Visit report: end-of-line palletizing cell

The buyer builds packaging machinery and sells it from a catalogue to small food and household-goods plants. Those plants still stack heavy cartons by hand, and people are getting hurt. They want a movable palletizing station: a six-axis collaborative arm on a lifting column, with its own controls and a pallet on each side.

**Work**
- Payload 50 kg; lift travel 600 mm.
- Closed, flat-topped cartons, 400 x 300 to 600 x 400 mm and up to 400 mm high. The centre of mass is up to 200 mm below the lid.
- Infeed conveyor 700 mm high, at one end of the cell.
- Pallets 1,200 x 900 mm, 150 mm high. Stacks reach 2.0 m including the pallet.
- Six cartons a minute, two shifts.

**Place**
- Floor frame with its anchors within 2.2 x 1.5 m.
- Parked height at most 2.8 m.
- At most 800 kg, for a one-tonne forklift.
- 0 to 50 °C, dusty, splashes: IP54.

**Connections**
- Single-phase 220 V, 3.5 kW; plant air at 6 bar.
- Tool face to ISO 9409-1-63-4-M6, because some plants fit their own gripper.
- The plant supplies a two-channel scanner or light curtain for each pallet side. The cell must work with it under ISO 10218 and ISO/TS 15066.

**They insisted on**
- A carton must not fall when mains or air fails.
- No hoses or cables along the outside of the arm.

Volume is about 200 a year. It is a mid-priced product: cost matters, but a stopped line costs the customer more.

The maker has a general machine shop with sheet-metal work, welding and coating. Outside suppliers cover castings, forgings, mouldings, extrusions, stampings, gears, printed parts, cable sets and circuit boards.

The designer's answer:

## What the pallets ask of the arm

Each pallet stands against a guide 432 mm from the arm's axis, with one end against the long beam. The worst carton is a 400 x 300 in the far corner, with its centre 1,258 mm from the axis. The tool hangs 177 mm beside the arm's plane, so the links must reach √(1,258² − 177²) = 1,245 mm.

I choose links of 875 and 870 mm. The wrist axis is 422 mm above the cup lips, and the shoulder is 1,497 mm above the floor with the lift down.

- **Lowest layer:** with the upper arm at its 100° limit, the lips get down to about 140 mm at that corner, below the pallet's top.
- **Top layer:** a 400 mm carton passes 50 mm over a 2.0 m stack with the lips at 2,450 mm. With the lift up, the links then still reach √(1,745² − 775²) = 1,563 mm.

At 100 mm/s a full lift stroke takes 6 s. The lift therefore moves between layers and stands still while one is filled.

## Choices that set the layout

| Question | Chosen | Alternative | Why it loses |
|---|---|---|---|
| Where the arm rides | Box mast round a fixed column | Carriage on one side of the column | The arm sits about 230 mm off the column's axis: 295 kg x 9.81 x 0.23 = 0.67 kN m of standing moment |
| Lift drive | Ball-screw cylinder inside the column | Rack with a 40 mm pinion | 2.9 kN x 0.02 m = 58 N m at the pinion, against 2.9 kN x 5 mm / (2π x 2) = 1.2 N m at the cylinder's motor; the rack needs a gearbox of about 50 to 1 to match that |
| Joint sizes | Large, medium, small, two of each | Large and medium only | Each medium drive is 7.5 kg heavier; two at the wrist add 257 N m, and the shoulder then needs 1,990 of its 1,800 N m |
| Grip | Suction on the lid | Side clamps | Jaws need a gap beside every carton |

## Lift and column

Mast, arm and carton come to an estimated 295 kg, or 2.9 kN. The bought cylinder is rated at 5 kN. Its 5 mm screw runs at 1,200 rpm for 100 mm/s.

The stretched arm puts about 1.8 kN m on the mast. Four size 30 carriages stand 210 mm apart in height, so each takes 1.8 / (2 x 0.21) = 4.3 kN. The base joint's peak twist adds 2.25 / (4 x 0.102) = 5.5 kN sideways. Together that is 9.8 kN of the rated 38.7 kN. The carriages stay wholly on the 920 mm rails at both ends of travel.

The column is a 300 x 150 x 8 box tube. The mast is folded from 3.42 mm sheet in two halves. Welding moves thin sheet, so each side gets a thick block plate, milled after welding. Ground shims take up the gap to the carriages.

## Six joints from three sizes of drive

Each joint is a cartridge: frameless motor, hollow cycloidal reducer, brake and two encoders. Rated torque is motor x ratio x 0.8. Needs are for 50 kg at the lips; the shoulder, elbow and wrist pitch include the estimated arm mass.

| Axis | Worst need, N m | Rated / peak, N m | Brake at the output, N m |
|---|---|---|---|
| Base | little torque; 1,800 tilting | 1,400 / 2,250 | 2,093 |
| Shoulder | 1,730 | 1,800 / 2,800 | 2,613 |
| Elbow | 820 | 870 / 1,500 | 1,288 |
| Forearm roll | 222 from the carton | 870 / 1,500 | 1,288 |
| Wrist pitch | 227 | 230 / 400 | 402 |
| Tool turn | 25, tool level and load 50 mm off centre | 230 / 400 | 402 |

The base needs the large size for its bearings: the medium reducer bears 1,660 N m of tilting, the large one 2,500. Two spring pins back up the bulkhead screws. In a large joint they hold 2 x 21.4 kN x 71.5 mm = 3,060 N m, above the peak.

The arm tubes are bonded to turned flanges. The shoulder flange's neck is Ø122 outside and Ø102 inside. Its stress is 1,730 N m / 91,200 mm³ = 19 MPa, and a 6 mm root radius eases the corner that bends with every pick. The forearm flange's Ø82 by Ø64 neck bears up to 820 N m / 34,000 mm³ = 24 MPa. Fatigue at the tubes' screw holes has still to be worked out.

## Holding the carton

Eighteen 44 mm cups hold 70 N each at 0.7 bar of vacuum: 1,260 N against 490 N of weight. The cup rows span only 92 mm across. At 0.4 m/s² that way, an outer cup bears 490/18 + 50 x 0.4 x 0.2 x 0.046 / (12 x 0.046²) = 34 N, a factor of 2. Loaded moves are therefore held to 0.8 m/s and 0.8 m/s² along the rows, and half of each across them.

If air fails, five 2 L reservoirs falling from 6 to 3.8 bar give 10 x 2.2 = 22 L. The ejector takes 4.1 L/s, so that lasts about 5 s. Of this, 1 s is planned to stop and 3 s to set down, in which the carton moves at most (3 − 1) x 0.8 = 1.6 m, or half that across the rows. Whether that is enough from the worst place must be worked out. If mains fails, two capacitor buffers are to carry the arm's controlled ramp; the drive buffer gives 40 A and the arm peaks at 62 A, so the ramp's current is needed first. A power cut also stops the plant's compressor, and a carton left hanging falls once the air is spent. Both buffers must therefore last, and the safety controller must keep the drives on, until the carton is set down; the buffers' larger size has to be worked out. An arm already halted by a guard or the stop button cannot set its carton down: a horn on the cabinet then sends people clear while the air lasts. Whether it is heard over a plant's noise is to be tested, and a way to hold that carton without air has still to be found. After a power cut the horn lasts only as long as the logic buffer: with controller, screen and fan on it, 1,000 J / 92 W = 11 s at most. The air may run out later, so the horn must then sound as soon as the mains fails, which is still to be arranged. Only the blow-off valve releases a carton.

## Pieces and processes at 200 a year

| Pieces | Material | Process | What it asks of the shape |
|---|---|---|---|
| Beams, girders, fork pockets, column | S235 box tube | Saw, drill; mill the column's window | Square ends, openings through one wall |
| Deck, mast, guides, brackets | S235 | Laser, fold | Open channels, welded shut where needed |
| Cabinet, column covers | DC01, 1.9 mm | Laser, fold | Flat patterns |
| Joint housings | A356 | Sand cast, mill | One core, draft, three set-ups |
| Arm foot | Ductile iron | Sand cast, mill | The same |
| Motor cases, shields, encoder cups, flanges, collars | 6061-T6 | Turn, drill | Fitted bores of a case or cup in one chucking |
| Rotor shafts | 42CrMo4 | Turn, mill, grind | Two keyseats |
| Arm tubes, gripper body | 6063-T6 | Extrude, saw | Constant section |
| Joint caps | PC-ABS | Injection mould | 0.7° draft |
| Cable guides | PA12 | Nylon powder printing | Round lip, no tool |

Each housing size is needed 400 times a year, which suits sand patterns. The main bought parts are the cylinder, rails, motors, reducers, brakes, encoders, power supplies, safety controller, ejector and cups.

## Hose and cables out of sight

One harness and an air hose climb the column, cross a drag chain and enter the arm's foot. From there they run through every hollow joint. The narrowest tube has an 18 mm bore for an 8 mm hose, two 3.8 mm cores and a 5.5 mm bus cable. A fixed guide with a rounded lip keeps them off each turning tube's end.

## Building and servicing it

1. Weld the base. Fit cylinder and rails to the column and bolt it down.
2. Run on the carriages, lower the mast over the column, then fit shims and carriage plates from outside.
3. Fit the cabinet, then the covers. Each side cover hangs on two studs and lifts off once two screws are out; its earth wire is then undone.
4. Build the arm from the foot outward: cartridge, housing over it, screws from the cap end. Boards and caps follow, then the gripper.

A brake is reached by taking off the cap, drawing hose and cables out of the tube, and removing the cable guide, the encoder cup and the motor's code disc. The lift motor's plug is reached through a hatch in the cabinet.

## Check against the brief

| Target | Verdict |
|---|---|
| 50 kg | Met on static torque while the carton hangs level, when the shoulder needs 1,730 − 227 = 1,503 of 1,800 N m; with the tool horizontal and the load at the lips, wrist pitch has only 1 % in hand |
| 600 mm lift | Met: the cylinder's stroke |
| Pallets, 2.0 m stacks, infeed | Met by reach; a 600 mm carton on the infeed, clear of the brackets, lies 857 + 300 = 1,157 mm out |
| Six cartons a minute | To be tested; estimate 9 s a cycle, to be confirmed first by a sum for the farthest top-layer carton |
| Two shifts | To be tested; hose and cables twist with every pick |
| Frame 2.2 x 1.5 m | Met: 1,916 x 1,300 mm with floor brackets |
| Parked height 2.8 m | Met: 2,510 mm |
| 800 kg | Met: piece estimates add to about 705 kg before larger buffers, so weigh the first one |
| 220 V, 3.5 kW | Missed if the lift rises at the arm's peak: (62 A + 3 A for its logic and brakes) x 48 V + 2.9 kN x 0.1 m/s + 310 W of heat = 3.7 kW; the robot controller must keep the two apart, then to be tested |
| 6 bar air | Met at the regulator, set at 3.8 bar; to be tested that the hose loses under 0.7 bar before the ejector, which needs 3.1 |
| IP54, 0 to 50 °C | To be tested; an estimated 310 W warms the cabinet's 80 m³/h of air by up to 13 K, to 63 °C, which its units must be bought for or cooled below, and the mast passes the covers with an open gap of 3 to 8 mm, so the lift cylinder is bought to IP54 and the limit sensors to IP67 |
| ISO tool face | Met in nominal size: screws, recess and pin, and the standard's Ø80 outside; its H7 fits for recess and pin hole aren't in the model yet and must be added |
| Plant guards, ISO 10218, ISO/TS 15066 | Two two-channel sockets, and an enabling switch for teaching, fitted; to be tested, with each guard tripping at least 1.6 m/s x 1.2 s = 1.9 m, plus its own delay and allowance, outside the arm's reach |
| No dropped carton | Not met when mains and air fail together, or when air fails while a guard or the stop button holds the arm; whether 3 s are enough to set down when air alone fails must be worked out, then to be tested with mains and air cut |
| Nothing outside the arm | Met |
| Mid-priced | Not costed |

**Trade-offs**
- Cartons must stay level. With the tool horizontal and the load's centre 200 mm beyond the lips, the wrist would need 227 + 490 x 0.2 = 325 N m, above its rating. An outer cup would bear up to 98 / (12 x 0.046) = 178 N and let go, so the robot controller refuses to tilt a held carton.
- Changing the lift cylinder means lifting off arm and mast. How long that stops a line is open, and the buyer has to be asked what is bearable.
- The pallet guides must be unscrewed before a forklift can lift the cell. A cell 2.5 m tall can slide or tip off bare forks, so two pockets of 160 x 80 x 4 box tube are welded under the girders, at a cost of 19 kg. Forks have 72 mm of height in them. With the arm parked, the centre of mass lies about 50 mm from the arm's axis toward the cabinet, and the pockets stand 300 mm to either side of it.
- A moving 50 kg carton is not harmless. With a guard open the cell does not run by itself, and it is taught at 250 mm/s at most. Whoever teaches it stands within its reach, so it then moves only while a three-position enabling switch is held halfway. The switch hangs below the touchscreen on a 3 m cable, and the safety controller reads it.
- The large housing may be porous under the riser on its branch, so the first casting is sectioned there.

## What can still drop

Two needs are missed, and the model that follows has no answer to them. After a power cut, buffers and safety controller must keep the arm driven until its carton is set down; the energy which that takes from the worst place has to be worked out first. And a halted arm must hold its carton without air. Both hold up the cell's release, and so does the horn that can be silent after a power cut.

design.py (build123d, millimetres) builds the pieces and their assembly, and ends with product, the parts list, where each made piece names the folder of its shop programs. Its other words: bodies: what moves as one, the first standing still; joins: how the copies of a body hold; joints: a tree, each at 0 in the pose drawn; after: joints that move first; holds_by: the pair that keeps a setting, or hand, or load; stops: copies that meet at the end of a range; couples: gears, screws, belts and cables; cables: drawn only; order: each copy with the way it comes from, and how far; show: about six seconds of the product at work; bends: pressed aside as the other moves; yearly: how many are made in a year; spec: the ratings, loads, sizes and flows of such a product; drives: what moves each axis; tools: tool points with their payload; unit: two parts of one bought reducer or screw; tolerances: datums, sizes and fits that matter, by piece. Part 1 of 5:

FILE: design.py
"""Collaborative palletizing cell: a six-axis 50 kg arm on a 600 mm lift, with its cabinet and pallet base."""
import math
from functools import cache
from types import SimpleNamespace

from build123d import *

# Metric screws: pitch, clearance hole, counterbore, head diameter, key
METRIC = {3: (0.5, 3.4, 6, 5.5, 2.5), 4: (0.7, 4.5, 7.5, 7, 3), 5: (0.8, 5.5, 9.5, 8.5, 4), 6: (1, 6.6, 11, 10, 5),
          8: (1.25, 9, 15, 13, 6), 12: (1.75, 13.5, 20, 18, 10), 16: (2, 17.5, 25, 24, 14)}
PITCH, CLEAR, SINK, HEAD, KEY = ({m: row[k] for m, row in METRIC.items()} for k in range(5))
WASHERS = {4: (4.3, 9, 0.8), 8: (8.4, 16, 1.6)}  # ISO 7089, 300 HV: bore, outside, thickness
SPRING_PINS = {4: (0.8, 0.75, 0.48, 11.24), 8: (1.5, 1.8, 0.96, 42.76)}  # ISO 8752: wall, taper, slot as fitted, kN in double shear
LEAD_IN, CLINCH_HOLE = 0.5, 6.4
SLIP, TOOL_SLIP = 0.1, 0.04  # off the diameter of a pilot
BOND = 0.05  # play of a bonded seat

# Base. The arm's first axis stands at x = y = 0.
BASE_X0, BASE_X1 = -770, 962
BEAM_W, BEAM_H, BEAM_WALL, BEAM_R = 140, 100, 6, 9
LONG_BEAM, SHORT_BEAM = 1300, 870
FOOT_GAP = 15
BEAM_TOP = FOOT_GAP + BEAM_H
SHORT_OUT = 10  # the short beam stands out beyond the deck
LONG_X, SHORT_X = BASE_X0 + BEAM_W / 2, BASE_X1 + SHORT_OUT - BEAM_W / 2
BAY_X0, BAY_X1 = LONG_X + BEAM_W / 2, SHORT_X - BEAM_W / 2
BEAM_CAP_T = 4.76
BEAM_HOLE, BEAM_HOLES = 20, [(-38, 525), (12, 525), (12, 580)]
LONG_FOOT, SHORT_FOOT, FOOT_HOLE = BEAM_HOLES[1], (0, 330), 18  # levelling feet
DECK_W, DECK_T, DECK_R = 490, 6.35, 8
GIRDER, GIRDER_WALL, GIRDER_R, GIRDER_Y = 100, 4, 8, 180
DECK_Z = BEAM_TOP + GIRDER + DECK_T
SEAT_L, SEAT_T, SEAT_WINDOW = 400, 19.05, (280, 130)  # the column's seat under the deck
DECK_WINDOW = 110  # the lift cylinder's screws are reached through it from below
FLOOR_Z, FLOOR_T = 23, 4.76
POCKET_W, POCKET_H, POCKET_WALL, POCKET_R, POCKET_L, POCKET_X = 160, 80, 4, 8, 680, (-250, 350)  # for a forklift, to either side of the centre of mass
GUIDE_Y, GUIDE_Z, GUIDE_H, GUIDE_T, GUIDE_LIP, GUIDE_TAB = 432, 29, 66, 3.04, 22, 84
GUIDE_FOOT = 80  # the flange that stiffens it against a pallet's knock
GUIDE_SCREWS, GUIDE_SCREW_Z = (38, 66), 58
PAD_T, PAD_W, PAD_H, PAD_Z = 25, 100, 70, 60
BRACKET_Y, BRACKET_T, BRACKET_H, BRACKET_FOOT, BRACKET_SLOTS = 365, 6.35, 94, 62, 64
FAR_BRACKET_Y = 450
BRACKET_SCREW_Z, BRACKET_SLOT, ANCHOR_X, ANCHOR_D = 66, 28, 40, 18
WASHER_T = 2.5
SENSOR_X, SENSOR_SCREWS, SENSOR_LEADS = BAY_X0 + 70, 25, (700, 0)  # the pallet sensors face the corner block of a pallet at its stop

# Lift
STROKE = 600
COLUMN_L, COLUMN_W, COLUMN_WALL, COLUMN_R, COLUMN_TOP = 300, 150, 8, 16, 1200
WINDOW_Z, WINDOW_W, WINDOW_H, WINDOW_R = 450, 96, 376, 12  # the servo motor's plug and the earth stud are reached through it, from the cabinet's hatch
CLAMP_Z, CLAMP_Y, EARTH_Y, HOSE_Y, HARNESS_Y, CLAMP_OFF, COLUMN_EARTH = (700, 1100), 36, 52, 60, 72, 25, (-30, 680)
CLIP_X, CLIP_Z, CLIP_OFF, LIFT_CABLE_D = 115, (340, 480), 13, 9  # two clips keep the servo's cable off the mast
SOLE_L, SOLE_W, SOLE_T = 380, 250, 19.05
SOLE_SCREWS = [(x, y) for x in (-165, -90, 90, 165) for y in (-103, 103)]
COLUMN_Z = DECK_Z + SOLE_T
RAIL_Z, RAIL_L, RAIL_PITCH, RAIL_END, RAIL_W, RAIL_H = 280, 920, 80, 20, 28, 26  # profile rail, size 30
RAIL_HOLES = [RAIL_END + k * RAIL_PITCH for k in range((RAIL_L - 2 * RAIL_END) // RAIL_PITCH + 1)]
RAIL_PAD_W, RAIL_PAD_T, RAIL_SHOULDER = 50, 14, 2
RAIL_Y = COLUMN_W / 2 + RAIL_PAD_T
BLOCK_H, BLOCK_W, BLOCK_L, BLOCK_STEEL, BLOCK_HOLES, BLOCK_Z = 45, 60, 97, 70, 40, (336, 546)
BLOCK_SCREWS = [(x, z + dz) for z in BLOCK_Z for x in (-BLOCK_HOLES / 2, BLOCK_HOLES / 2) for dz in (-BLOCK_HOLES / 2, BLOCK_HOLES / 2)]
MAST_X0, MAST_X1, MAST_Y, MAST_Z, MAST_T, MAST_R, MAST_SILL = -290, 230, 154, 265, 3.42, 6, 70
MAST_X, MAST_L = (MAST_X0 + MAST_X1) / 2, MAST_X1 - MAST_X0
# Each block plate is welded through the mast's side and then milled outside. A ground carriage plate is screwed onto that face, and holds the carriages through its windows.
DOUBLER_T, DOUBLER_H, DOUBLER_L, DOUBLER_WINDOW, DOUBLER_Y = 18, 320, 150, (68, 80), MAST_Y + 1
DOUBLER_STOCK, DOUBLER_SEAT = 19.05, 304  # the milled seat stops short of the ribs
CARRIAGE_PLATE_T, CARRIAGE_PLATE_H, SHIM_L, SHIM_T = 15.5, 300, 70, DOUBLER_Y - RAIL_Y - BLOCK_H
PLATE_SCREWS = [(x, z + dz) for z in BLOCK_Z for x in (-55, 55) for dz in (-25, 25)]
RIB_T, RIB_W, RIB_END = 15.88, 50, 14  # two ribs lead each block plate's push into the mast's end walls
RIB_HORN, RIB_HORN_L, RIB_PLAY = 3, 10, 0.5  # a horn at each end of a rib is welded round the mast's corner, onto the end wall
DOUBLER_Z = MAST_Z + RIB_T
TOP_Z, MAST_TOP_T = 1247, 19.05
CYLINDER_W, CYLINDER_L, CYLINDER_SCREWS, ROD_D, ROD_L, COUPLING_L = 90, 880, 72, 50, 750, 60
COUPLING_PCD, COUPLING_THREAD, COUPLING_PILOT, COUPLING_PILOT_H = 44, 20, 17, 15
SERVO_X, SERVO_L, SERVO_SOCKET = 92, 270, 24
CHAIN_X, CHAIN_R, CHAIN_D, CHAIN_Z, CHAIN_SCREWS, CHAIN_EYE, LOOP_Z = -225, 75, 30, 1100, 40, 35, 420
BUFFERS, BUFFER_H = [(0, -180), (0, 180)], 42  # they take the mast when the rod is uncoupled
SWITCH_X, SWITCH_SCREWS, SWITCH_H, SWITCH_EARLY, SWITCH_SET = 50, 20, 40, 15, 3  # each sees the steel body of a carriage over the last 15 of the stroke, and is set in slots
SWITCH_Z = (BLOCK_Z[0] - BLOCK_STEEL / 2 + SWITCH_EARLY, BLOCK_Z[1] + BLOCK_STEEL / 2 + STROKE - SWITCH_EARLY)
ARM_SEAT, ARM_SEAT_T = 270, 7.94
BOX_X0, BOX_X1, BOX_Y, BOX_TOP, BOX_FOOT, BOX_SCREWS = -286, -98, 102, 1322, 26, (-260, -170)
MAST_EARTH = (-262, 40)

# Column cover and cabinet
SHEET, SHEET_R = 1.9, 2
FOLD = SHEET + SHEET_R
COVER_X0, SEAM_X, CABINET_X1, CABINET_Y = -360, 238, 950, 228
COVER_Z, COVER_RIM = 229, 70
COVER_SCREWS = [(y, z) for y in (-190, 190) for z in (280, 1170)]
COVER_FOOT, COVER_FOOT_SCREW, STRAP_L, STRAP_W, STRAP_T = 26, 142, 410, 30, 6.35
STUD_D, STUD_PLAY, HOOK_LIFT, PULL_W, PULL_H, PULL_Z = 8, 0.4, 10, 32, 100, 850  # each side cover hangs on two studs, and has a pull at its other end
COVER_EARTH, END_EARTH, DECK_EARTH = (-325, 320), (-75, 245), (-315, 30)
HATCH_W, HATCH_RIM, HATCH_GAP, HATCH_GASKET = 110, 20, 1.7, 2
HATCH_SCREWS = [(y, WINDOW_Z + dz) for y in (-HATCH_W / 2 - 12, HATCH_W / 2 + 12) for dz in (-WINDOW_H / 2, 0, WINDOW_H / 2)]
SLOPE_X, SLOPE = 630, 45
JAMB_X, CORNER_R = 874, 25
DOOR_X0, DOOR_Z0, DOOR_Z1, DOOR_GAP, DOOR_DEEP = 283, 275, 961, 2, 22
PIVOT_IN, FRAME_DEEP, FRAME_RIM, FRAME_OUT, DOOR_GASKET, PIVOT_PIN, PIVOT_SOCKET, PIVOT_BUSH = 10, 29, 20, 4, 10, 5, 8, 10
LATCH_X, LATCH_Z, LATCH_W, LATCH_H = 819, 618, 26, 100
SCREEN_AT, SCREEN_W, SCREEN_H, SCREEN_T, SCREEN_RIM = 178, 376, 276, 4, 16  # 15 inch, placed down the slope
SCREEN_STUDS = [(u, v) for u in (-SCREEN_H / 2 + 7, SCREEN_H / 2 - 7) for v in (-120, 120)]
BUTTON_D, BUTTON_AT, STOP_Y, BUTTON_Y = 22.3, 385, -125, (-42, 42, 125)  # IEC 60947-5-1 panel holes
LAMP_X, START_X, LAMP_Y = 460, 554, 100
END_SCREW_Z, MOUNT_SCREWS = 565, [(y, z) for y in (-92, 92) for z in (-60, 60)]
MOUNT_W, MOUNT_H, MOUNT_T, STORE_DEEP = 204, 140, 8, 100  # the base plates of drive buffer and braking resistor
RESISTOR_AT, RESISTOR_OFF, RESISTOR_DEEP = (60, 860), 20, 40  # it stands off the back wall, which nobody touches, under the exhaust
CABINET_SCREWS = [(x, y) for x in (350, 790) for y in (-105, 20)]
FAN, EXHAUST_FILTER, FILTER_RIM, FAN_AT, EXHAUST_AT = 120, 170, 10, (604, 403), (420, 1100)  # air is blown in low and leaves high
GUARD_SOCKETS, GUARD_SOCKET_M = [(x, 262) for x in (670, 720)], 16  # M12 sockets to IEC 61076-2-101
ISOLATOR, MAINS_INLET, MAINS_INLET_M, GROMMETS, GROMMET_HOLE = (660, 1060), (800, 262), 20, [(y, 250) for y in (-110, 110)], 40
BACKPLATE_X, BACKPLATE_Z, BACKPLATE_W, BACKPLATE_H, BACKPLATE_T, BACKPLATE_OFF = 574, 618, 520, 610, 4.76, 15
BACKPLATE_SCREWS = [(u, v) for u in (-245, 245) for v in (-290, 290)]
EARTH_STUD, BASE_EARTH, DOOR_EARTH = (-240, -245), (450, -60), (220, -220)
DIN_RAILS = {"Mounting rail": ((0, 215), 460, (-220, 0, 220)), "Terminal rail": ((-140, -262), 160, (-70, 70))}  # EN 60715, 35 x 7.5: middle, length, screws
# On the backplate: place, width, height, depth, grams, what is bought
UNITS = {"Drive supply": ((-150, -60), 178, 278, 64, 4000, "switching power supply 230 V to 48 V 3000 W, with fan and shunt regulator"),
         "Robot controller": ((40, 10), 130, 200, 70, 1800, "robot controller 24 V 60 W, EtherCAT, CAN FD, Modbus TCP and I/O"),
         "Lift drive": ((180, 25), 55, 170, 170, 1300, "servo drive 230 V 750 W, EtherCAT, with STO, brake output and braking chopper"),
         "Lift braking resistor": ((235, 25), 40, 200, 40, 550, "braking resistor 100 ohm 200 W in an aluminium case, with thermal cut-out"),
         "Mains filter": ((180, -190), 58, 110, 45, 450, "mains filter 250 V 20 A")}
# On the rails: places, width, height, depth, grams, what is bought, rail
MODULES = {"Circuit breaker": ((208,), 36, 85, 70, 240, "circuit breaker 2-pole C20 230 V", "Mounting rail"),
           "Contactor": ((164, 116), 45, 80, 90, 480, "contactor 25 A 230 V, coil 24 V with suppressor, mirror contact", "Mounting rail"),
           "Safety controller": ((45,), 90, 100, 112, 700, "configurable safety controller 24 V, PL d: two-channel inputs for the stop button, the enabling switch and two guards, safe speed and standstill "
                                 "from safety encoders over CAN, manual reset, an instant signal output and 10 contacts that open 1.2 s later", "Mounting rail"),
           "Arm breaker": ((-12,), 18, 85, 70, 120, "DC circuit breaker 1-pole C32 60 V", "Mounting rail"),
           "Control supply": ((-46,), 40, 125, 113, 650, "DC converter 48 V to 24 V 240 W", "Mounting rail"),
           "Logic supply": ((-98,), 48, 125, 113, 900, "switching power supply 230 V to 48 V 480 W", "Mounting rail"),
           "Logic buffer": ((-160,), 64, 125, 113, 900, "supercapacitor buffer module 48 V 10 A, 1 kJ, with mains-fail contact", "Mounting rail"),
           "Fuse terminal": ((-204,), 16, 70, 55, 40, "two fuse terminals 5 x 20, 4 A", "Mounting rail"),
           "Terminal row": ((0,), 136, 60, 45, 300, "terminal row: 4 blocks of 10 mm2, one of them earth, and 24 spring blocks of 0.14 to 1.5 mm2 with bridges", "Terminal rail")}
# Air: the service unit hangs outside on the cover's end, the reservoirs stand inside it
AIR_UNIT, AIR_UNIT_SCREWS, AIR_UNIT_W, AIR_UNIT_DEEP, AIR_INLET, AIR_PIPE_D = (0, 620), 56, 130, 70, (124, 245), 10
TANK_D, TANK_Y, TANK_X, TANK_PORT, TANK_END, LUG_T = 60, [62 * k for k in (2, 1, 0, -1, -2)], COVER_X0 + 33, 10, 35, 3
REGULATOR_AT, REGULATOR_L, REGULATOR_H, REGULATOR_SCREWS = (-220, -186), 50, 34, [(x, -24) for x in (-15, 15)]  # it lies on the deck, under the mast

# Arm
FOOT_Z = TOP_Z + ARM_SEAT_T
FOOT_H, FOOT_SQUARE, FOOT_T, FOOT_SCREWS, FOOT_BORE, FOOT_LIP, FOOT_DRAFT = 106, 192, 25, 158, 156, 24, 1.2
FOOT_DOWELS, FOOT_DOWEL, FOOT_DOWEL_DEEP, FOOT_SLOT = [(50, -84), (50, 84)], 8, 12, 11  # the second dowel stands in a slot
PLUG_Z, PLUG_W, PLUG_H, PLUG_SCREWS, PLUG_HOLE, PLUG_THREAD, FOOT_SINK = 44, 84, 34, 68, 28, 10, 16
UPPER_ARM, FOREARM = 875, 870
PILOT_H, DOWEL, DOWEL_DEEP, TUBE_START = 4, 5, 7, -2
DOWEL_ROOM = DOWEL + 0.2  # a pilot centres, so the dowel beside it only clocks
CAP_THREAD = 3  # the depth of a cap screw's thread, in diameters
TICK_D, TICK_DEEP, TICK_L = 2, 0.6, 12  # the index marks by which a joint is zeroed
WAVE_ROOM, WAVE_FREE, WAVE_T, SHIELD_TIGHT, SPIGOT_H, SPIGOT_SLIP = 3, 5, 0.5, 0.05, 2, 0.03
# Encoders; heights from the back of the brake
STEADY_D, STEADY_H, STEADY_PCD, STEADY_LIP, STEADY_BEARING, STEADY_PORT, STEADY_PORT_AT = 66, 21, 59, 1.5, 19, 9, -45
READER_D, READER_Z, READER_T, READER_HEAD, READ_GAP = 53, 11, 2, 1.4, 0.6
DISC_D, DISC_T, DISC_Z, HUB_L, SET_SCREW = 49, 2, 1, 5, 3
MOTOR_TRACK, OUTPUT_TRACK = READER_Z - READER_HEAD - READ_GAP, READER_Z + READER_T + READER_HEAD + READ_GAP
TUBE_GROUND, TUBE_LAND = 0.2, 26  # off the diameter of the cable tube's far end, and how far
# The cable guide stands still over the turning tube's end, and its round lip is narrower than the tube's bore
HOOD_GAP, HOOD_RING, HOOD_THROAT, HOOD_WALL, HOOD_PLAY, HOOD_EAR, HOOD_THREAD = 0.8, 3, 0.6, 1.2, 0.5, 8, 6
# Drive boards. u runs along the top edge from its middle, and v up from that edge. The sockets on the edge face the cap.
BOARD_T, BOARD_HEAD, BOARD_SCREW, THERMAL_PAD, PINS_FREE, MOTOR_PITCH = 2, 36, 3.2, 1, 26, 5.7
MOTOR_PEG, MOTOR_PEG_V, BUS_PEG, BUS_PEG_V, BUS_PEGS = 3, -8.1, 1.7, -2.72, 7.5  # of Mega-Fit and Nano-Fit sockets
ARM_BOARD = SimpleNamespace(name="Drive board", pad="Thermal pad", w=114, stem=114, h=146, carrier_w=104, screws=(46, -42, -140), motor=0, contacts=2,
                            power=(-28, 28), bus=(-46, 46), brake=(-46, -22), encoders=((46, -19), (46, -26.5)))
WRIST_BOARD = SimpleNamespace(name="Wrist drive board", pad="Wrist thermal pad", w=82, stem=72, h=122, carrier_w=72, screws=(30, -65, -117), motor=-1.2, contacts=1,
                              power=(-19.3, 17), bus=(-34, 33), brake=(-34, -20), encoders=((34, -18.5), (34, -25.5)), tool=(-34, -29))
GASKET_W, GASKET_T, GASKET_FREE, CAP_DRAFT, CAP_FLOOR = 4, 3.6, 5, 0.7, 4
HOSE_D, HARNESS_D, BUS_D, CORE_D, WRIST_CORE_D, EARTH_D = 8, 12, 5.5, 4.6, 3.8, 4


def joint_size(**sizes):
    """One of the three joints. z runs from the output face to the cap; the branch points to -x and the nose to +x."""
    j = SimpleNamespace(**sizes)
    j.mouth = j.ring_t + 1
    j.seat = j.reducer_l + j.flange_t
    j.spot = j.seat + j.bulkhead_t
    j.back = j.spot + 2
    j.step = j.branch_z - j.step_at
    j.rim, j.top = j.branch_z + j.rim_at, j.branch_z + j.top_at
    j.slope = j.rim_drop / (j.nose + j.width / 2 - j.rim_from)
    j.shield_d = j.stator_d + 2
    j.front_bearing = j.reducer_l + 3
    j.stack_z = j.reducer_l + 18
    j.rear_bearing = j.stack_z + j.stack + j.lead_hole + 1
    j.case_end = j.rear_bearing + 12
    j.brake_end = j.case_end + j.brake_t
    j.shaft_z = j.reducer_l - j.key[1] - 12
    j.key_z = (j.shaft_z + 3 + j.key[1] / 2, j.case_end + j.brake_t / 2)
    j.spigot_d = j.bearing[1] + 4
    j.steady_end = STEADY_BEARING + j.steady[2] + STEADY_LIP
    j.tube_end = j.brake_end + j.steady_end + HUB_L
    j.dowel_at = 180 / j.ring_n
    j.fix_at = 0 if j.fix_n % 3 == 0 else 180 / j.fix_n
    j.lead_at = j.fix_at - 180 / j.fix_n
    j.notches = [j.lead_at, *([STEADY_PORT_AT, j.brake_at] if j.case_d == STEADY_D else [])]
    j.case_screws = [j.fix_at + 180 / j.fix_n + k * 360 / j.fix_n for k in (0, j.fix_n // 2 - 1)]
    r = j.width / 2 - j.boss_in
    j.bosses = []
    for x, angle in ((0, 135), (j.nose, 55)):
        bx, by = x + r * math.cos(math.radians(angle)), r * math.sin(math.radians(angle))
        z = round(j.rim - j.slope * max(bx - j.boss_d - j.rim_from, 0)) + 5
        j.bosses += [(bx, by, z), (bx, -by, z)]
    j.post_z = round(j.board_z - PINS_FREE - j.carrier_sheet)
    j.boss_l, j.post_l = 7 * j.cap_m, j.post_z - (j.rim - j.rim_drop - 15)
    j.posts = [(j.nose + (r - 1) * math.cos(math.radians(18)), side * (r - 1) * math.sin(math.radians(18)), j.post_z) for side in (-1, 1)]
    return j


LARGE = joint_size(
    name="Large", width=190, nose=40, branch_z=136, branch_face=108, branch_d=188, step_at=96, rim_at=99, rim_from=15, rim_drop=56, top_at=139,
    edge=20, blend=10, boss_in=13, boss_d=14, cap_m=4, cap_wall=3, ring_d=186,
    wall=8, passage_d=130, ring_t=24, ring_pcd=172, ring_n=24, ring_m=6, ring_screw=30, pilot_d=140, body_d=160, seal=(6, 7),
    reducer_l=90, carrier_t=17, flange_t=12, bulkhead_t=18, fix_pcd=143, fix_n=12, fix_m=8, fix_hole=9, fix_screw=45, case_m=4, case_screw=20,
    case_d=125, stator_d=115, stack=68, gap_d=87, rotor_bore=72, bearing=(45, 58, 7), nose_d=40, shaft_bore=32, key=(4, 20, 2.5),
    tube_d=30, tube_wall=1.5, brake_d=112, brake_t=24, brake_pcd=98, brake_m=4, brake_screw=30, steady=(35, 44, 5),
    spot_d=18.5, pin=(8, 40), pin_deep=13, pin_at=105, brake_at=40, brake_lead=1.4,
    lead_d=2.4, lead_hole=13, notch_d=16, board=ARM_BOARD, board_x=95, board_z=232, carrier_sheet=4.76, post_d=19)
MEDIUM = joint_size(
    name="Medium", width=164, nose=56, branch_z=135, branch_face=98, branch_d=162, step_at=84, rim_at=92, rim_from=-20, rim_drop=52, top_at=127,
    edge=20, blend=10, boss_in=13, boss_d=14, cap_m=4, cap_wall=3, ring_d=160,
    wall=7, passage_d=110, ring_t=22, ring_pcd=147, ring_n=12, ring_m=6, ring_screw=30, pilot_d=120, body_d=134, seal=(6, 7),
    reducer_l=78, carrier_t=16, flange_t=10, bulkhead_t=16, fix_pcd=116, fix_n=8, fix_m=8, fix_hole=9, fix_screw=40, case_m=4, case_screw=20,
    case_d=95, stator_d=85, stack=68, gap_d=63, rotor_bore=51, bearing=(35, 47, 7), nose_d=34, shaft_bore=27, key=(4, 20, 2.5),
    tube_d=25, tube_wall=1.5, brake_d=92, brake_t=24, brake_pcd=76, brake_m=4, brake_screw=30, steady=(30, 37, 4),
    spot_d=16.5, pin=(8, 40), pin_deep=13, pin_at=90, brake_at=48, brake_lead=1.4,
    lead_d=2.2, lead_hole=13, notch_d=14, board=ARM_BOARD, board_x=81, board_z=222, carrier_sheet=4.76, post_d=19)
SMALL = joint_size(
    name="Small", width=104, nose=40, branch_z=100, branch_face=66, branch_d=102, step_at=58, rim_at=55, rim_from=-25, rim_drop=46, top_at=107,
    edge=13, blend=8, boss_in=7, boss_d=11, cap_m=3, cap_wall=2.5, ring_d=100,
    wall=5, passage_d=62, ring_t=16, ring_pcd=91, ring_n=12, ring_m=4, ring_screw=20, pilot_d=72, body_d=83, seal=(4, 5),
    reducer_l=62, carrier_t=11, flange_t=6, bulkhead_t=10, fix_pcd=76, fix_n=12, fix_m=4, fix_hole=4.8, fix_screw=25, case_m=3, case_screw=12,
    case_d=66, stator_d=60, stack=38, gap_d=43, rotor_bore=35, bearing=(30, 42, 7), nose_d=29, shaft_bore=21, key=(3, 14, 1.6),
    tube_d=20, tube_wall=1, brake_d=66, brake_t=18, brake_pcd=52, brake_m=3, brake_screw=25, steady=(25, 32, 4),
    spot_d=9.5, pin=(4, 20), pin_deep=7, pin_at=105, brake_at=75, brake_lead=1, lead_swing=235,
    lead_d=2.7, lead_hole=9, notch_d=8, board=WRIST_BOARD, board_x=54, board_z=173, carrier_sheet=3.04, post_d=11)
SIZES = {j.name: j for j in (LARGE, MEDIUM, SMALL)}

# Fluted tubes: outside, bore, flutes
UPPER_TUBE = SimpleNamespace(d=136, bore=120, flutes=24, spigot=70, spigot_wall=9)
FORE_TUBE = SimpleNamespace(d=94, bore=80, flutes=16, spigot=60, spigot_wall=8)
FLUTE_DEEP, FLUTE_R, TUBE_SCREW, COLLAR_WALL = 2.5, 6, 5, 5.5
HONED, COLLAR_PLAY = 0.7, 1.2  # the tubes are extruded to EN 12020-2, this much under their bore, and honed where a spigot enters
# Tube ends: the joint and the tube they join, the flange's rim, the collar's cone and height.
# At the wrist the tube stops short on a neck: with the collar slid back, a ball-end key reaches the flange's screws
# At shoulder and forearm the neck runs into the flange with a root radius, under the collar
ENDS = {"Shoulder": SimpleNamespace(j=LARGE, tube=UPPER_TUBE, d=188, t=14, cone=32, high=60, screw=20, neck=12, root=6),
        "Elbow": SimpleNamespace(j=MEDIUM, tube=UPPER_TUBE, d=162, t=12, cone=12, high=34, screw=20, neck=0, root=0),
        "Forearm": SimpleNamespace(j=MEDIUM, tube=FORE_TUBE, d=160, t=16, cone=28, high=44, screw=None, neck=12, root=6),
        "Wrist": SimpleNamespace(j=SMALL, tube=FORE_TUBE, d=104, t=10, cone=0, high=28, screw=16, neck=14, root=0)}
COLLAR_SCREW_IN = 8
UPPER_TUBE.ends, FORE_TUBE.ends = (ENDS["Shoulder"], ENDS["Elbow"]), (ENDS["Forearm"], ENDS["Wrist"])
UPPER_TUBE.length = UPPER_ARM - LARGE.branch_face - MEDIUM.branch_face - sum(e.t + e.neck for e in UPPER_TUBE.ends)
FORE_TUBE.length = FOREARM - MEDIUM.branch_z - SMALL.branch_face - sum(e.t + e.neck for e in FORE_TUBE.ends)

TOOL_RIM, TOOL_T, TOOL_D, TOOL_PCD, TOOL_PILOT, TOOL_PIN, TOOL_BORE = 10, 18, 80, 63, 40, 6, 30
TOOL_PIN_ROOM = TOOL_PIN + 0.2
STEM_D, STEM_WALL, STEM_FLANGE_T, STEM_L, STEM_SOCKET, STEM_SINK = 44, 6, 11, 192, 5, 6
ADAPTER, ADAPTER_T, ADAPTER_R, ADAPTER_SCREW, ADAPTER_SINK = 120, 14, 4, 46, 6.5
GRIP_W, GRIP_H, GRIP_L, GRIP_END, GRIP_SEAL, GRIP_GAP = 134, 52, 290, 13, 1, 0.8
GRIP_FLOOR, GRIP_LOW, GRIP_WEB, GRIP_ROOF, GRIP_ROOM, GRIP_BAY = 8, 9, 3, 5, 112, 64
END_W, END_R, END_NOTCH, END_BREAK = 138, 3, 9, 3  # the covers are notched in line with the T-slots, and their counterbores break out at the sides
GRIP_SCREWS = [(x, z) for x in (-60.5, 60.5) for z in (-9, -43)]
CUP_D, CUP_H, CUP_THREAD, CUP_PITCH = 44, 46, 9.73, 0.907  # G1/8
CUPS = [(46 * a, 52 * (b - 2.5)) for a in (-1, 0, 1) for b in range(6)]
INSERT_SCREWS = [(x, y) for x in (-23, 23) for y in (-104, -52, 52, 104)]
PORT_SEAL, PORT_SEAL_D, PORT_RECESS, PORT_GAP = 3, 32, 1, 1
EJECTOR_SCREW, GRIP_PORT, ROOF_PORT, GRIP_THREAD, COVER_SINK, EXHAUST_D, SWIVEL_H = 40, 16, 24, 15, 7, 12, 26


# Features
UP, DOWN = (Align.CENTER, Align.CENTER, Align.MIN), (Align.CENTER, Align.CENTER, Align.MAX)
HERE, FLIP = Location(), Rot(180, 0, 0)
X, Y, Z = Vector(1, 0, 0), Vector(0, 1, 0), Vector(0, 0, 1)


def frame(origin, z, x=None):
    return Plane(origin, x_dir=x, z_dir=z).location


def at_angles(pcd, angles, z=0):
    return [Rot(0, 0, a) * Pos(pcd / 2, 0, z) for a in angles]


def circle_of(pcd, count, z=0, start=0):
    return at_angles(pcd, [start + 360 * k / count for k in range(count)], z)


def round_about(d, z):
    """Four places on a diameter, each looking outward."""
    return [place * Rot(0, 90, 0) for place in circle_of(d, 4, z)]


def on(base, points, z=0):
    return [base * Pos(x, y, z) for x, y in points]


def flipped(places):
    return [place * FLIP for place in places]


def sunk(places, depth):
    return [place * Pos(0, 0, -depth) for place in places]


def drill(places, d, depth):
    with Locations(*places):
        Cylinder(d / 2, depth, align=DOWN, mode=Mode.SUBTRACT)


def tap(places, m, depth):
    """A blind thread, with its core hole three pitches deeper."""
    drill(places, m, depth)
    drill(places, round(m - PITCH[m] + 0.01, 1), depth + 3 * PITCH[m])


def counterbore(places, m, sink, depth):
    drill(places, SINK[m], sink)
    drill(places, CLEAR[m], depth)


def countersink(places, m, depth):
    drill(places, CLEAR[m], depth)
    with Locations(*places):
        Cone(CLEAR[m] / 2, 1.12 * m, 1.12 * m - CLEAR[m] / 2, align=DOWN, mode=Mode.SUBTRACT)


def block(x0, x1, y0, y1, z0, z1, mode=Mode.ADD):
    with Locations(((x0 + x1) / 2, (y0 + y1) / 2, (z0 + z1) / 2)):
        Box(abs(x1 - x0), abs(y1 - y0), abs(z1 - z0), mode=mode)


def disc(d, z0, z1, mode=Mode.ADD):
    with Locations((0, 0, min(z0, z1))):
        Cylinder(d / 2, abs(z1 - z0), align=UP, mode=mode)


def outline(plane, corners):
    """A sketch through corners (u, v) or (u, v, radius)."""
    with BuildSketch() as sketch:
        with BuildLine():
            Polyline(*[c[:2] for c in corners], close=True)
        make_face()
        for u, v, radius in (c for c in corners if len(c) > 2):
            fillet(sketch.vertices().sort_by_distance((u, v, 0))[0], radius)
    face = sketch.face()
    return plane * (face if face.normal_at().Z > 0 else -face)


def chamfered(section):
    """The corners of a half section, given as (diameter, z) or (diameter, z, chamfer), as (radius, z)."""
    points, corners = [Vector(c[0] / 2, c[1]) for c in section], []
    for k, c in enumerate(section):
        near = (points[k - 1], points[(k + 1) % len(points)])
        corners += [points[k] + (p - points[k]).normalized() * c[2] for p in near] if len(c) > 2 else [points[k]]
    return [(p.X, p.Y) for p in corners]


def turned(section, mode=Mode.ADD):
    revolve(outline(Plane.XZ, chamfered(section)), Axis.Z, mode=mode)


def folded(plane, line, t=SHEET, r=SHEET_R):
    """The section of a bent sheet. One face runs along the line, and the metal lies to its left."""
    points = [Vector(*p) for p in line]
    ways = [(b - a).normalized() for a, b in zip(points, points[1:])]
    near, far = [], []
    for p, a, b in zip(points, [ways[0], *ways], [*ways, ways[-1]]):
        q = p + Vector(-a.Y - b.Y, a.X + b.X) * (t / (1 + a.dot(b)))
        bend = a.cross(b).Z
        radii = [(), ()] if abs(bend) < 1e-9 else [(r + t,), (r,)] if bend > 0 else [(r,), (r + t,)]
        near.append((p.X, p.Y, *radii[0]))
        far.append((q.X, q.Y, *radii[1]))
    return outline(plane, near + far[::-1])


def box_section(w, h, wall, r):
    with BuildSketch() as section:
        RectangleRounded(w, h, r)
        RectangleRounded(w - 2 * wall, h - 2 * wall, r - wall, mode=Mode.SUBTRACT)
    return section.sketch


def rounded(w, h, r, x=0, y=0, z=0):
    with BuildSketch(Plane.XY.offset(z)) as sketch:
        with Locations((x, y)):
            RectangleRounded(w, h, r)
    return sketch.sketch


def slots(plane, points, length, width, rotation=0):
    with BuildSketch(plane) as sketch:
        with Locations(*points):
            SlotOverall(length, width, rotation=rotation)
    return sketch.sketch


def hexagon(flats, z=0):
    with BuildSketch(Plane.XY.offset(z)) as sketch:
        RegularPolygon(flats / 2, 6, major_radius=False)
    return sketch.sketch


def square(side):
    return [(x, y) for x in (-side / 2, side / 2) for y in (-side / 2, side / 2)]


def pair(pitch):
    return [(-pitch / 2, 0), (pitch / 2, 0)]


# Joint housings and caps
def obround(j, z, inset=0):
    return slots(Plane.XY.offset(z), [(j.nose / 2, 0)], j.width + j.nose - 2 * inset, j.width - 2 * inset)


def above_rim(j, lift=0):
    """All that lies beyond the seam of housing and cap, which dips toward the nose."""
    reach, z = j.width + j.nose, j.rim + lift
    with BuildPart() as beyond:
        side = [(-reach, z), (j.rim_from, z, j.width / 2), (reach, z - j.slope * (reach - j.rim_from)), (reach, z + reach), (-reach, z + reach)]
        extrude(outline(Plane.XZ, side), reach, both=True)
    return beyond.part


def branch(j):
    """The branch's face, looking outward."""
    return frame((-j.branch_face, 0, j.branch_z), (-1, 0, 0), (0, 0, 1))


def housing_body(j, mouth, face, top):
    """The outside of the casting: neck, body and branch, out to the three ends given."""
    rise = j.width * math.tan(math.radians(1.5))  # draft on the step under the nose
    with BuildPart() as body:
        extrude(obround(j, j.step - 1), top - j.step + 1)
        fillet(body.edges().group_by(Axis.Z)[0], j.blend)
        under = [(-j.width, j.step + rise), (0, j.step), (j.width, j.step + rise), (j.width, 0), (-j.width, 0)]
        extrude(outline(Plane.YZ, under), j.width, both=True, mode=Mode.SUBTRACT)
        disc(j.ring_d, mouth, j.step + j.blend)
        with Locations(branch(j) * Pos(0, 0, face - j.branch_face)):
            Cylinder(j.branch_d / 2, face, align=DOWN)
    return body.part


def housing_room(j, top):
    """What the core leaves free behind the bulkhead, in the nose and in the branch."""
    inner = j.width / 2 - j.wall
    with BuildPart() as passage:
        with Locations(branch(j)):
            Cylinder(j.passage_d / 2, j.branch_face, align=DOWN)
        split(bisect_by=Plane.XY.offset(j.back + 4))
    with BuildPart() as pocket:
        extrude(obround(j, j.step + j.wall + 2, j.wall), j.back - j.step)
        block(0, j.width, -0.8 * inner, 0.8 * inner, 0, j.top, Mode.INTERSECT)
        disc(j.body_d + 2 + 2 * j.wall, 0, j.top, Mode.SUBTRACT)
    with BuildPart() as room:
        extrude(obround(j, j.back, j.wall), top - j.back)
        fillet(room.edges().group_by(Axis.Z)[0], 2.5)
        add([passage.part, pocket.part])
    return room.part


def cap_bosses(j, stock=0):
    """Four bosses for the cap, and two posts in the nose for the board's carrier."""
    with BuildPart() as bosses:
        with Locations(*[(x, y, z + stock) for x, y, z in j.bosses]):
            Cylinder(j.boss_d / 2, j.boss_l + stock, align=DOWN)
        with Locations(*[(x, y, z + stock) for x, y, z in j.posts]):
            Cylinder(j.post_d / 2, j.post_l + stock, align=DOWN)
        extrude(obround(j, 0, j.cap_wall + 1), j.top, mode=Mode.INTERSECT)
    return bosses.part


def mouth_section(j):
    """Seal seat, room for the reducer, register of the motor case and bore of the bulkhead."""
    seal_d, seal_z, register = j.body_d + 2 * j.seal[0], j.mouth + j.seal[1], j.reducer_l - 2
    return [(seal_d, j.mouth), (seal_d, seal_z), (j.body_d + 2, seal_z), (j.body_d + 2, register), (j.body_d, register), (j.body_d, j.seat),
            (j.case_d + 2, j.seat), (j.case_d + 2, j.back)]


def ring_holes(j, z=0):
    return circle_of(j.ring_pcd, j.ring_n, z)


def dowel_hole(j, z=0):
    return at_angles(j.ring_pcd, [j.dowel_at], z)


def fix_holes(j, z):
    return circle_of(j.fix_pcd, j.fix_n, z, j.fix_at)


def case_holes(j, z):
    return at_angles(j.fix_pcd, j.case_screws, z)


def pin_holes(j, z):
    """Two pins through bulkhead, motor case and reducer's carrier keep the cartridge from turning."""
    return circle_of(j.fix_pcd, 2, z, j.pin_at)


def lead_notches(j, z):
    """The motor's leads pass the bulkhead here as the housing goes over the cartridge; in the wrist, those of encoders and brake too."""
    return at_angles(j.case_d + 0.75 * j.notch_d, j.notches, z)


def ticks(face, d):
    """Four index marks in a rim, beside its face."""
    return [face * p for p in circle_of(d + TICK_D - 2 * TICK_DEEP, 4)]


def head_pocket(j):
    return HEAD[j.case_m] + 0.2, j.case_m + 1


def register(place, d, depth, mode=Mode.SUBTRACT):
    """A recess for a pilot, with its lead-in."""
    drill([place], d, depth)
    with Locations(place):
        Cone(d / 2, d / 2 + LEAD_IN, LEAD_IN, align=DOWN, mode=mode)


@cache
def make_housing(size):
    j = SIZES[size]
    with BuildPart() as housing:
        add(housing_body(j, j.mouth, j.branch_face, j.top))
        add([above_rim(j), housing_room(j, j.top + 1)], mode=Mode.SUBTRACT)
        add(cap_bosses(j))
        turned([(0, j.mouth), *mouth_section(j), (0, j.back)], Mode.SUBTRACT)
        register(Pos(0, 0, j.mouth) * FLIP, j.body_d + 2 * j.seal[0], 1)
        drill(fix_holes(j, j.back), j.spot_d, j.back - j.spot)
        drill(fix_holes(j, j.back), j.fix_hole, j.back - j.seat)
        drill(pin_holes(j, j.back), j.pin[0], j.back - j.seat)
        drill(lead_notches(j, j.back), j.notch_d, j.back - j.seat)
        drill(flipped(case_holes(j, j.seat)), *head_pocket(j))  # for the heads of the cartridge's own screws
        register(branch(j), j.pilot_d, PILOT_H + 1)
        tap([branch(j) * p for p in ring_holes(j)], j.ring_m, thread_depth(j))
        drill([branch(j) * p for p in dowel_hole(j)], DOWEL_ROOM, DOWEL_DEEP)
        tap([Pos(*boss) for boss in j.bosses + j.posts], j.cap_m, CAP_THREAD * j.cap_m)
        drill(ticks(branch(j), j.branch_d) + ticks(Pos(0, 0, j.mouth) * FLIP, j.ring_d), TICK_D, TICK_L)
    return housing.part


def thread_depth(j):
    return 12.5 if j is SMALL else 16.5


def cap_skin(j, wall=0):
    """The cap's outside, or with a wall its inside, from below the seam."""
    low, mid = j.rim - j.rim_drop - 10, j.rim - j.rim_drop / 2
    lean = math.tan(math.radians(CAP_DRAFT))
    with BuildPart() as skin:
        extrude(obround(j, low, wall - (mid - low) * lean), j.top - wall - low, taper=CAP_DRAFT)
        fillet(skin.edges().group_by(Axis.Z)[-1], j.edge - wall)
    return skin.part


def cap_wells(j):
    """The wells and holes of the four screws."""
    lean = math.tan(math.radians(CAP_DRAFT))
    with BuildPart() as wells:
        for x, y, z in j.bosses:
            with Locations((x, y, z + CAP_FLOOR)):
                Cone(SINK[j.cap_m] / 2, SINK[j.cap_m] / 2 + (j.top - z) * lean, j.top - z, align=UP)
                Cylinder(CLEAR[j.cap_m] / 2, CAP_FLOOR, align=DOWN)
    return wells.part


def cap_room(j):
    lean, r = math.tan(math.radians(CAP_DRAFT)), SINK[j.cap_m] / 2 + 2
    with BuildPart() as room:
        add(cap_skin(j, j.cap_wall))
        for x, y, z in j.bosses:
            with Locations((x, y, z)):
                Cone(r, r + (j.top - z) * lean, j.top - z, align=UP, mode=Mode.SUBTRACT)
    return room.part


@cache
def make_cap(size):
    j = SIZES[size]
    with BuildPart() as cap:
        add(cap_skin(j))
        add(above_rim(j, GASKET_T), mode=Mode.INTERSECT)
        add(cap_room(j), mode=Mode.SUBTRACT)
        add(cap_wells(j), mode=Mode.SUBTRACT)
    return cap.part


@cache
def make_cap_gasket(size):
    j = SIZES[size]
    with BuildPart() as gasket:
        extrude(obround(j, 0), j.top)
        extrude(obround(j, 0, GASKET_W), j.top, mode=Mode.SUBTRACT)
        add(above_rim(j), mode=Mode.INTERSECT)
        add([above_rim(j, GASKET_FREE), cap_bosses(j)], mode=Mode.SUBTRACT)
    return gasket.part


# The cartridge of each joint
def case_section(j):
    bore, outer, width = j.bearing
    seat = j.front_bearing + width
    return [(j.shield_d, j.reducer_l, LEAD_IN), (j.body_d - SLIP, j.reducer_l, LEAD_IN), (j.body_d - SLIP, j.seat, 1), (j.case_d, j.seat), (j.case_d, j.case_end, 1),
            (j.spigot_d, j.case_end, 0.3), (j.spigot_d, j.case_end - SPIGOT_H - 0.3), (outer - 4, j.case_end - SPIGOT_H - 0.3), (outer - 4, j.rear_bearing + width),
            (outer - 0.02, j.rear_bearing + width), (outer - 0.02, j.rear_bearing, LEAD_IN),
            (j.stator_d - 4, j.rear_bearing), (j.stator_d - 4, j.stack_z + j.stack), (j.stator_d + BOND, j.stack_z + j.stack),
            (j.stator_d + BOND, seat, 0.3), (j.shield_d, seat)]


def brake_holes(j, z):
    return circle_of(j.brake_pcd, 3, z, 60)


def lead_hole(j):
    """It lies in line with the bulkhead's notch."""
    return Rot(0, 0, j.lead_at) * frame((j.case_d / 2, 0, j.rear_bearing - (j.lead_hole + 1) / 2), (1, 0, 0), (0, 1, 0))


@cache
def make_motor_case(size):
    j = SIZES[size]
    with BuildPart() as case:
        turned(case_section(j))
        drill(fix_holes(j, j.seat), CLEAR[j.fix_m], j.flange_t)
        drill(case_holes(j, j.seat), CLEAR[j.case_m], j.flange_t)
        drill(pin_holes(j, j.seat), j.pin[0], j.flange_t)
        drill(brake_holes(j, j.case_end), j.brake_m, j.case_end - j.rear_bearing)
        drill([lead_hole(j)], j.lead_hole, 10)
    return case.part


def shield_section(j):
    bore, outer, width = j.bearing
    front, back, tight = j.reducer_l - 3, j.front_bearing + width, j.shield_d + SHIELD_TIGHT
    seat, floor = outer + 0.02, j.front_bearing - WAVE_ROOM  # the bearing slides in its seat against the wave washer
    return [(outer - 5, front), (tight, front, LEAD_IN), (tight, back, LEAD_IN), (seat, back, LEAD_IN), (seat, floor), (outer - 5, floor)]


@cache
def make_bearing_shield(size):
    with BuildPart() as shield:
        turned(shield_section(SIZES[size]))
    return shield.part


def shaft_section(j):
    bore, outer, width = j.bearing
    nose, journal, shoulder, seat, collar = j.nose_d - 0.02, bore + 0.01, bore + 2.5, j.rotor_bore - BOND, j.rotor_bore + 5
    rotor0, rotor1, end, ramp = j.stack_z - 2, j.stack_z + j.stack + 2, j.brake_end + DISC_Z, max(2, (bore - j.nose_d) / 2)
    return [(j.shaft_bore, j.shaft_z), (nose, j.shaft_z, LEAD_IN), (nose, j.reducer_l), (journal, j.reducer_l + ramp), (journal, j.front_bearing + width),
            (shoulder, j.front_bearing + width), (shoulder, rotor0 - 4), (collar, rotor0 - 4, LEAD_IN), (collar, rotor0), (seat, rotor0), (seat, rotor1, LEAD_IN),
            (shoulder, rotor1), (shoulder, j.rear_bearing), (journal, j.rear_bearing), (journal, j.rear_bearing + width + 1), (nose, j.rear_bearing + width + 1 + ramp),
            (nose, end, 0.3), (nose - 2, end), (nose - 2, j.brake_end + MOTOR_TRACK, 0.3), (j.shaft_bore, j.brake_end + MOTOR_TRACK)]


def key_places(j):
    """The floors of the two keyseats."""
    return [frame((j.nose_d / 2 - j.key[2], 0, z), (1, 0, 0), (0, 0, 1)) for z in j.key_z]


@cache
def make_rotor_shaft(size):
    j = SIZES[size]
    with BuildPart() as shaft:
        turned(shaft_section(j))
        for place in key_places(j):
            extrude(slots(Plane(place), [(0, 0)], j.key[1], j.key[0]), j.key[0], mode=Mode.SUBTRACT)
    return shaft.part


@cache
def make_cable_tube(size):
    j = SIZES[size]
    with BuildPart() as tube:
        disc(j.tube_d, TUBE_START, j.tube_end - TUBE_LAND)
        disc(j.tube_d - TUBE_GROUND, j.tube_end - TUBE_LAND, j.tube_end)
        disc(j.tube_d - 2 * j.tube_wall, TUBE_START, j.tube_end, Mode.SUBTRACT)
    return tube.part


def steady_section(j):
    """One bore holds the brake's spigot, the reader and the bearing, so that they lie on one axis."""
    bore, outer, width = j.steady
    seat, lip, room = outer - 0.02, STEADY_BEARING + width, OUTPUT_TRACK + DISC_T + 0.8
    return [(READER_D, 0, 0.3), (STEADY_D, 0, 0.3), (STEADY_D, STEADY_H, LEAD_IN), (outer + 6, STEADY_H), (outer + 6, j.steady_end, LEAD_IN), (outer - 3, j.steady_end),
            (outer - 3, lip), (seat, lip), (seat, room, 0.3), (DISC_D + 1, room), (DISC_D + 1, READER_Z + READER_T), (READER_D, READER_Z + READER_T)]


def steady_screws(z):
    return circle_of(STEADY_PCD, 3, z)


def guide_threads(z):
    return circle_of(STEADY_PCD, 2, z, 90)


def steady_port():
    return Rot(0, 0, STEADY_PORT_AT) * frame((STEADY_D / 2, 0, READER_Z + READER_T / 2), (1, 0, 0), (0, 1, 0))


@cache
def make_tube_steady(size):
    """The cup of the encoders: its ball bearing carries the output's code disc and the cable tube's far end."""
    with BuildPart() as steady:
        turned(steady_section(SIZES[size]))
        drill(steady_screws(STEADY_H), CLEAR[3], STEADY_H)
        drill([steady_port()], STEADY_PORT, 12)
        tap(guide_threads(STEADY_H), 3, HOOD_THREAD)
    return steady.part

@cache
def make_cable_guide(size):
    """A hood on the encoder cup: hose and cables bend over its lip, and stay clear of the tube's end."""
    j = SIZES[size]
    throat, skirt = (j.tube_d - 2 * j.tube_wall - HOOD_THROAT) / 2, (j.steady[1] + 6 + HOOD_PLAY) / 2
    under = j.steady_end + HUB_L + HOOD_GAP
    top, outside, lip = under + HOOD_RING, skirt + HOOD_WALL, HOOD_RING / 2 - 0.1
    with BuildPart() as guide:
        extrude(slots(Plane.XY.offset(STEADY_H), [(0, 0)], STEADY_PCD + HOOD_EAR, HOOD_EAR, 90), HOOD_RING)
        disc(2 * skirt, STEADY_H, under, Mode.SUBTRACT)
        revolve(outline(Plane.XZ, [(skirt, STEADY_H), (outside, STEADY_H), (outside, top, HOOD_RING), (throat, top, lip), (throat, under, lip), (skirt, under)]), Axis.Z)
        drill(guide_threads(STEADY_H + HOOD_RING), CLEAR[3], HOOD_RING)
    return guide.part


def board_screws(b, z=0):
    u, *levels = b.screws
    return on(HERE, [(side * u, v) for side in (-1, 1) for v in levels], z)


def board_seat(j):
    """The board stands upright in the nose, with its parts toward the cartridge."""
    return frame((j.board_x + BOARD_T, 0, j.board_z), -X, -Y)


def drive_board(b):
    with BuildPart() as board:
        half = [(b.w / 2, 0, 2), *([(b.w / 2, -BOARD_HEAD, 2), (b.stem / 2, -BOARD_HEAD, 2)] if b.stem < b.w else []), (b.stem / 2, -b.h, 2)]
        extrude(outline(Plane.XY, half + [(-u, v, r) for u, v, r in half[::-1]]), BOARD_T)
        drill(board_screws(b, BOARD_T), BOARD_SCREW, BOARD_T)
        for side in (-1, 1):
            drill([Pos(b.motor + side * (3 * b.contacts - 1) * MOTOR_PITCH / 2, MOTOR_PEG_V, BOARD_T)], MOTOR_PEG, BOARD_T)
            drill([Pos(u + side * BUS_PEGS / 2, BUS_PEG_V, BOARD_T) for u in b.bus], BUS_PEG, BOARD_T)
    return board.part


@cache
def make_drive_board():
    return drive_board(ARM_BOARD)


@cache
def make_wrist_drive_board():
    return drive_board(WRIST_BOARD)


def carrier_screws(j):
    return [board_seat(j) * p for p in board_screws(j.board, -THERMAL_PAD)]


@cache
def make_board_carrier(size):
    """Leads the bridge's heat from the back of the board to the housing."""
    j = SIZES[size]
    t, edge, (x, y, z) = j.carrier_sheet, j.boss_in / 2 + 1.5, j.posts[1]
    face, foot = j.board_x + BOARD_T + THERMAL_PAD, j.board_z - j.board.h
    with BuildPart() as carrier:
        extrude(folded(Plane.XZ, [(x + edge, z + t), (face, z + t), (face, foot)], t, t), y + edge, both=True)
        fillet(carrier.edges().filter_by(Axis.Z).group_by(Axis.X)[-1], edge)
        block(face, face + t, -j.board.carrier_w / 2, j.board.carrier_w / 2, foot, j.board_z - BOARD_HEAD - 1)
        drill([Pos(x, y, z + t) for x, y, z in j.posts], CLEAR[j.cap_m], t)
        drill(carrier_screws(j), 3, t)
    return carrier.part


# Bought parts of the joints
def ring_sink(j):
    return j.ring_m + (0.5 if j is SMALL else 1)


@cache
def make_reducer_ring(size):
    j = SIZES[size]
    end, core, bore = j.reducer_l - j.carrier_t - 1, j.body_d - 24, j.tube_d - 2 * j.tube_wall
    with BuildPart() as ring:
        turned([(bore, -PILOT_H, 1.5), (j.pilot_d - SLIP, -PILOT_H, LEAD_IN), (j.pilot_d - SLIP, 0), (j.ring_d, 0, 0.3), (j.ring_d, j.ring_t, 0.3), (j.body_d, j.ring_t),
                (j.body_d, end, 1), (core, end), (core, 8), (j.tube_d + BOND, 8, LEAD_IN), (j.tube_d + BOND, TUBE_START), (bore, TUBE_START)])
        drill(ring_holes(j, j.ring_t), HEAD[j.ring_m] + 0.4, ring_sink(j))
        drill(ring_holes(j, j.ring_t), CLEAR[j.ring_m], j.ring_t)
        drill(ticks(FLIP, j.ring_d), TICK_D, j.ring_t - ring_sink(j) - 1)
        with Locations(*dowel_hole(j)):
            Cylinder(DOWEL / 2, 6, align=DOWN)
    return ring.part


def carrier_threads(j):
    return [(fix_holes(j, j.reducer_l), j.fix_m, j.carrier_t), (case_holes(j, j.reducer_l), j.case_m, j.carrier_t)]


@cache
def make_reducer_carrier(size):
    j = SIZES[size]
    core, bore, front = j.body_d - 24.6, j.nose_d + 10.6, j.reducer_l - j.carrier_t
    with BuildPart() as carrier:
        turned([(bore, 8.3), (core, 8.3), (core, front), (j.body_d - 0.5, front), (j.body_d - 0.5, j.reducer_l), (j.shield_d + 0.1, j.reducer_l, LEAD_IN),
                (j.shield_d + 0.1, j.reducer_l - 3.3), (bore - 4, j.reducer_l - 3.3), (bore - 4, j.reducer_l - 6.7), (bore, j.reducer_l - 6.7)])
        for holes in carrier_threads(j):
            drill(*holes)
        drill(pin_holes(j, j.reducer_l), j.pin[0], j.pin_deep)
    return carrier.part


def keyway(j, z0, z1):
    block(0, j.nose_d / 2 - j.key[2] + j.key[0] + 0.2, -j.key[0] / 2 - 0.01, j.key[0] / 2 + 0.01, z0, z1, Mode.SUBTRACT)


@cache
def make_reducer_input(size):
    j = SIZES[size]
    end = j.reducer_l - 4
    with BuildPart() as shaft:
        turned([(j.shaft_bore, 8.3), (j.nose_d + 10, 8.3), (j.nose_d + 10, end - 3), (j.nose_d + 6, end - 3), (j.nose_d + 6, end), (j.nose_d, end, LEAD_IN),
                (j.nose_d, j.shaft_z - 1), (j.shaft_bore, j.shaft_z - 1)])
        keyway(j, j.shaft_z, end)
    return shaft.part


@cache
def make_stator(size):
    j = SIZES[size]
    z0, z1, outer, inner = j.stack_z, j.stack_z + j.stack, j.stator_d - 6, j.gap_d + 2.6
    with BuildPart() as stator:
        turned([(j.gap_d, z0), (inner, z0), (inner, z0 - 6.5, 1.5), (outer, z0 - 6.5, 1.5), (outer, z0), (j.stator_d, z0, 0.3), (j.stator_d, z1, 0.3), (outer, z1),
                (outer, z1 + 6.5, 1.5), (inner, z1 + 6.5, 1.5), (inner, z1), (j.gap_d, z1)])
    return stator.part


@cache
def make_bearing_ring(bore, outer, width, inner):
    """The row of balls is drawn as a ridge on the inner ring."""
    race, play = bore + (outer - bore) / 3, 0 if inner else 0.05
    back, land, ridge, z0, z1 = bore if inner else outer, race + 2 * play, race + 2 + 2 * play, width / 3 - play, 2 * width / 3 + play
    with BuildPart() as ring:
        turned([(back, 0, 0.3), (land, 0), (land, z0), (ridge, z0), (ridge, z1), (land, z1), (land, width), (back, width, 0.3)])
    return ring.part


@cache
def make_ring(bore, outside, z0, z1):
    edge = min(0.3, (z1 - z0) / 4)
    with BuildPart() as ring:
        turned([(bore, z0, edge), (outside, z0, edge), (outside, z1, edge), (bore, z1, edge)])
    return ring.part


@cache
def make_wave_washer(outer):
    """Four waves. It is squeezed from its free height to its room, and drawn 0.3 into the bearing"""
    crest, r = WAVE_ROOM + 0.3 - WAVE_T, outer / 2
    wave = [(k * r, crest * up) for k, up in ((-1, 1), (-0.9, 1), (-0.7, 0), (-0.6, 0), (-0.1, 1), (0.1, 1), (0.6, 0), (0.7, 0), (0.9, 1), (1, 1))]
    with BuildPart() as washer:
        extrude(outline(Plane.XZ, wave + [(x, z + WAVE_T) for x, z in wave[::-1]]), r, both=True)
        disc(outer - 0.8, -1, 4, Mode.INTERSECT)
        disc(outer - 5, -1, 4, Mode.SUBTRACT)
    return washer.part


@cache
def make_shaft_seal(size):
    j = SIZES[size]
    outer, z0, z1 = j.body_d + 2 * j.seal[0], j.mouth, j.mouth + j.seal[1]
    with BuildPart() as seal:
        turned([(j.body_d + 1.5, z0), (outer, z0), (outer, z1, LEAD_IN), (outer - 3, z1), (outer - 3, z0 + 1.5), (j.body_d + 3, z0 + 1.5), (j.body_d + 3, z1 - 1),
                (j.body_d, z1 - 1), (j.body_d, z1 - 2)])
    return seal.part


@cache
def make_key(width, length):
    with BuildPart() as key:
        extrude(slots(Plane.XY, [(0, 0)], length, width), width)
    return key.part


def brake_threads(j):
    return [(steady_screws(j.brake_end), 3, 10)]


@cache
def make_brake_body(size):
    j = SIZES[size]
    z0, z1, hub, lining = j.case_end, j.brake_end, j.nose_d + 10.6, j.brake_pcd - 6
    with BuildPart() as body:
        spigot, pilot = j.spigot_d - SPIGOT_SLIP, READER_D - SPIGOT_SLIP
        turned([(hub, z0 - SPIGOT_H), (spigot, z0 - SPIGOT_H, 0.3), (spigot, z0), (j.brake_d, z0), (j.brake_d, z1, 0.3), (pilot, z1), (pilot, z1 + SPIGOT_H, 0.3),
                (hub, z1 + SPIGOT_H), (hub, z0 + 7.2), (lining, z0 + 7.2), (lining, z0 + 2.8), (hub, z0 + 2.8)])
        counterbore(brake_holes(j, z1 + SPIGOT_H), j.brake_m, SPIGOT_H + j.brake_m + 0.5, SPIGOT_H + j.brake_t)
        drill(*brake_threads(j)[0])
    return body.part


@cache
def make_brake_disc(size):
    j = SIZES[size]
    with BuildPart() as rotor:
        disc(j.nose_d + 10, j.case_end + 1, j.brake_end - 1)
        disc(j.brake_pcd - 7, j.case_end + 3, j.case_end + 7)
        disc(j.nose_d, j.case_end, j.brake_end, Mode.SUBTRACT)
        keyway(j, j.case_end, j.brake_end)
    return rotor.part


@cache
def make_encoder_reader():
    with BuildPart() as reader:
        disc(READER_D - SPIGOT_SLIP, READER_Z, READER_Z + READER_T)
        disc(DISC_D, READER_Z - READER_HEAD, READER_Z + READER_T + READER_HEAD)
        disc(32, 0, STEADY_H, Mode.SUBTRACT)
    return reader.part


def disc_hub(j, kind):
    """A code disc's bore and hub, and the place of its set screw's tip."""
    bore, hub, z = (j.nose_d - 2, j.nose_d + 4, DISC_Z + 3) if kind == "motor" else (j.tube_d - TUBE_GROUND + 0.02, j.steady[0] + 0.01, j.steady_end + HUB_L / 2)
    return bore, hub, frame((0, bore / 2 - 0.01, z), Y)


def disc_threads(j, kind):
    bore, hub, tip = disc_hub(j, kind)
    return [([tip * Pos(0, 0, (hub - bore) / 2 + 0.01)], SET_SCREW, (hub - bore) / 2 + 0.5)]
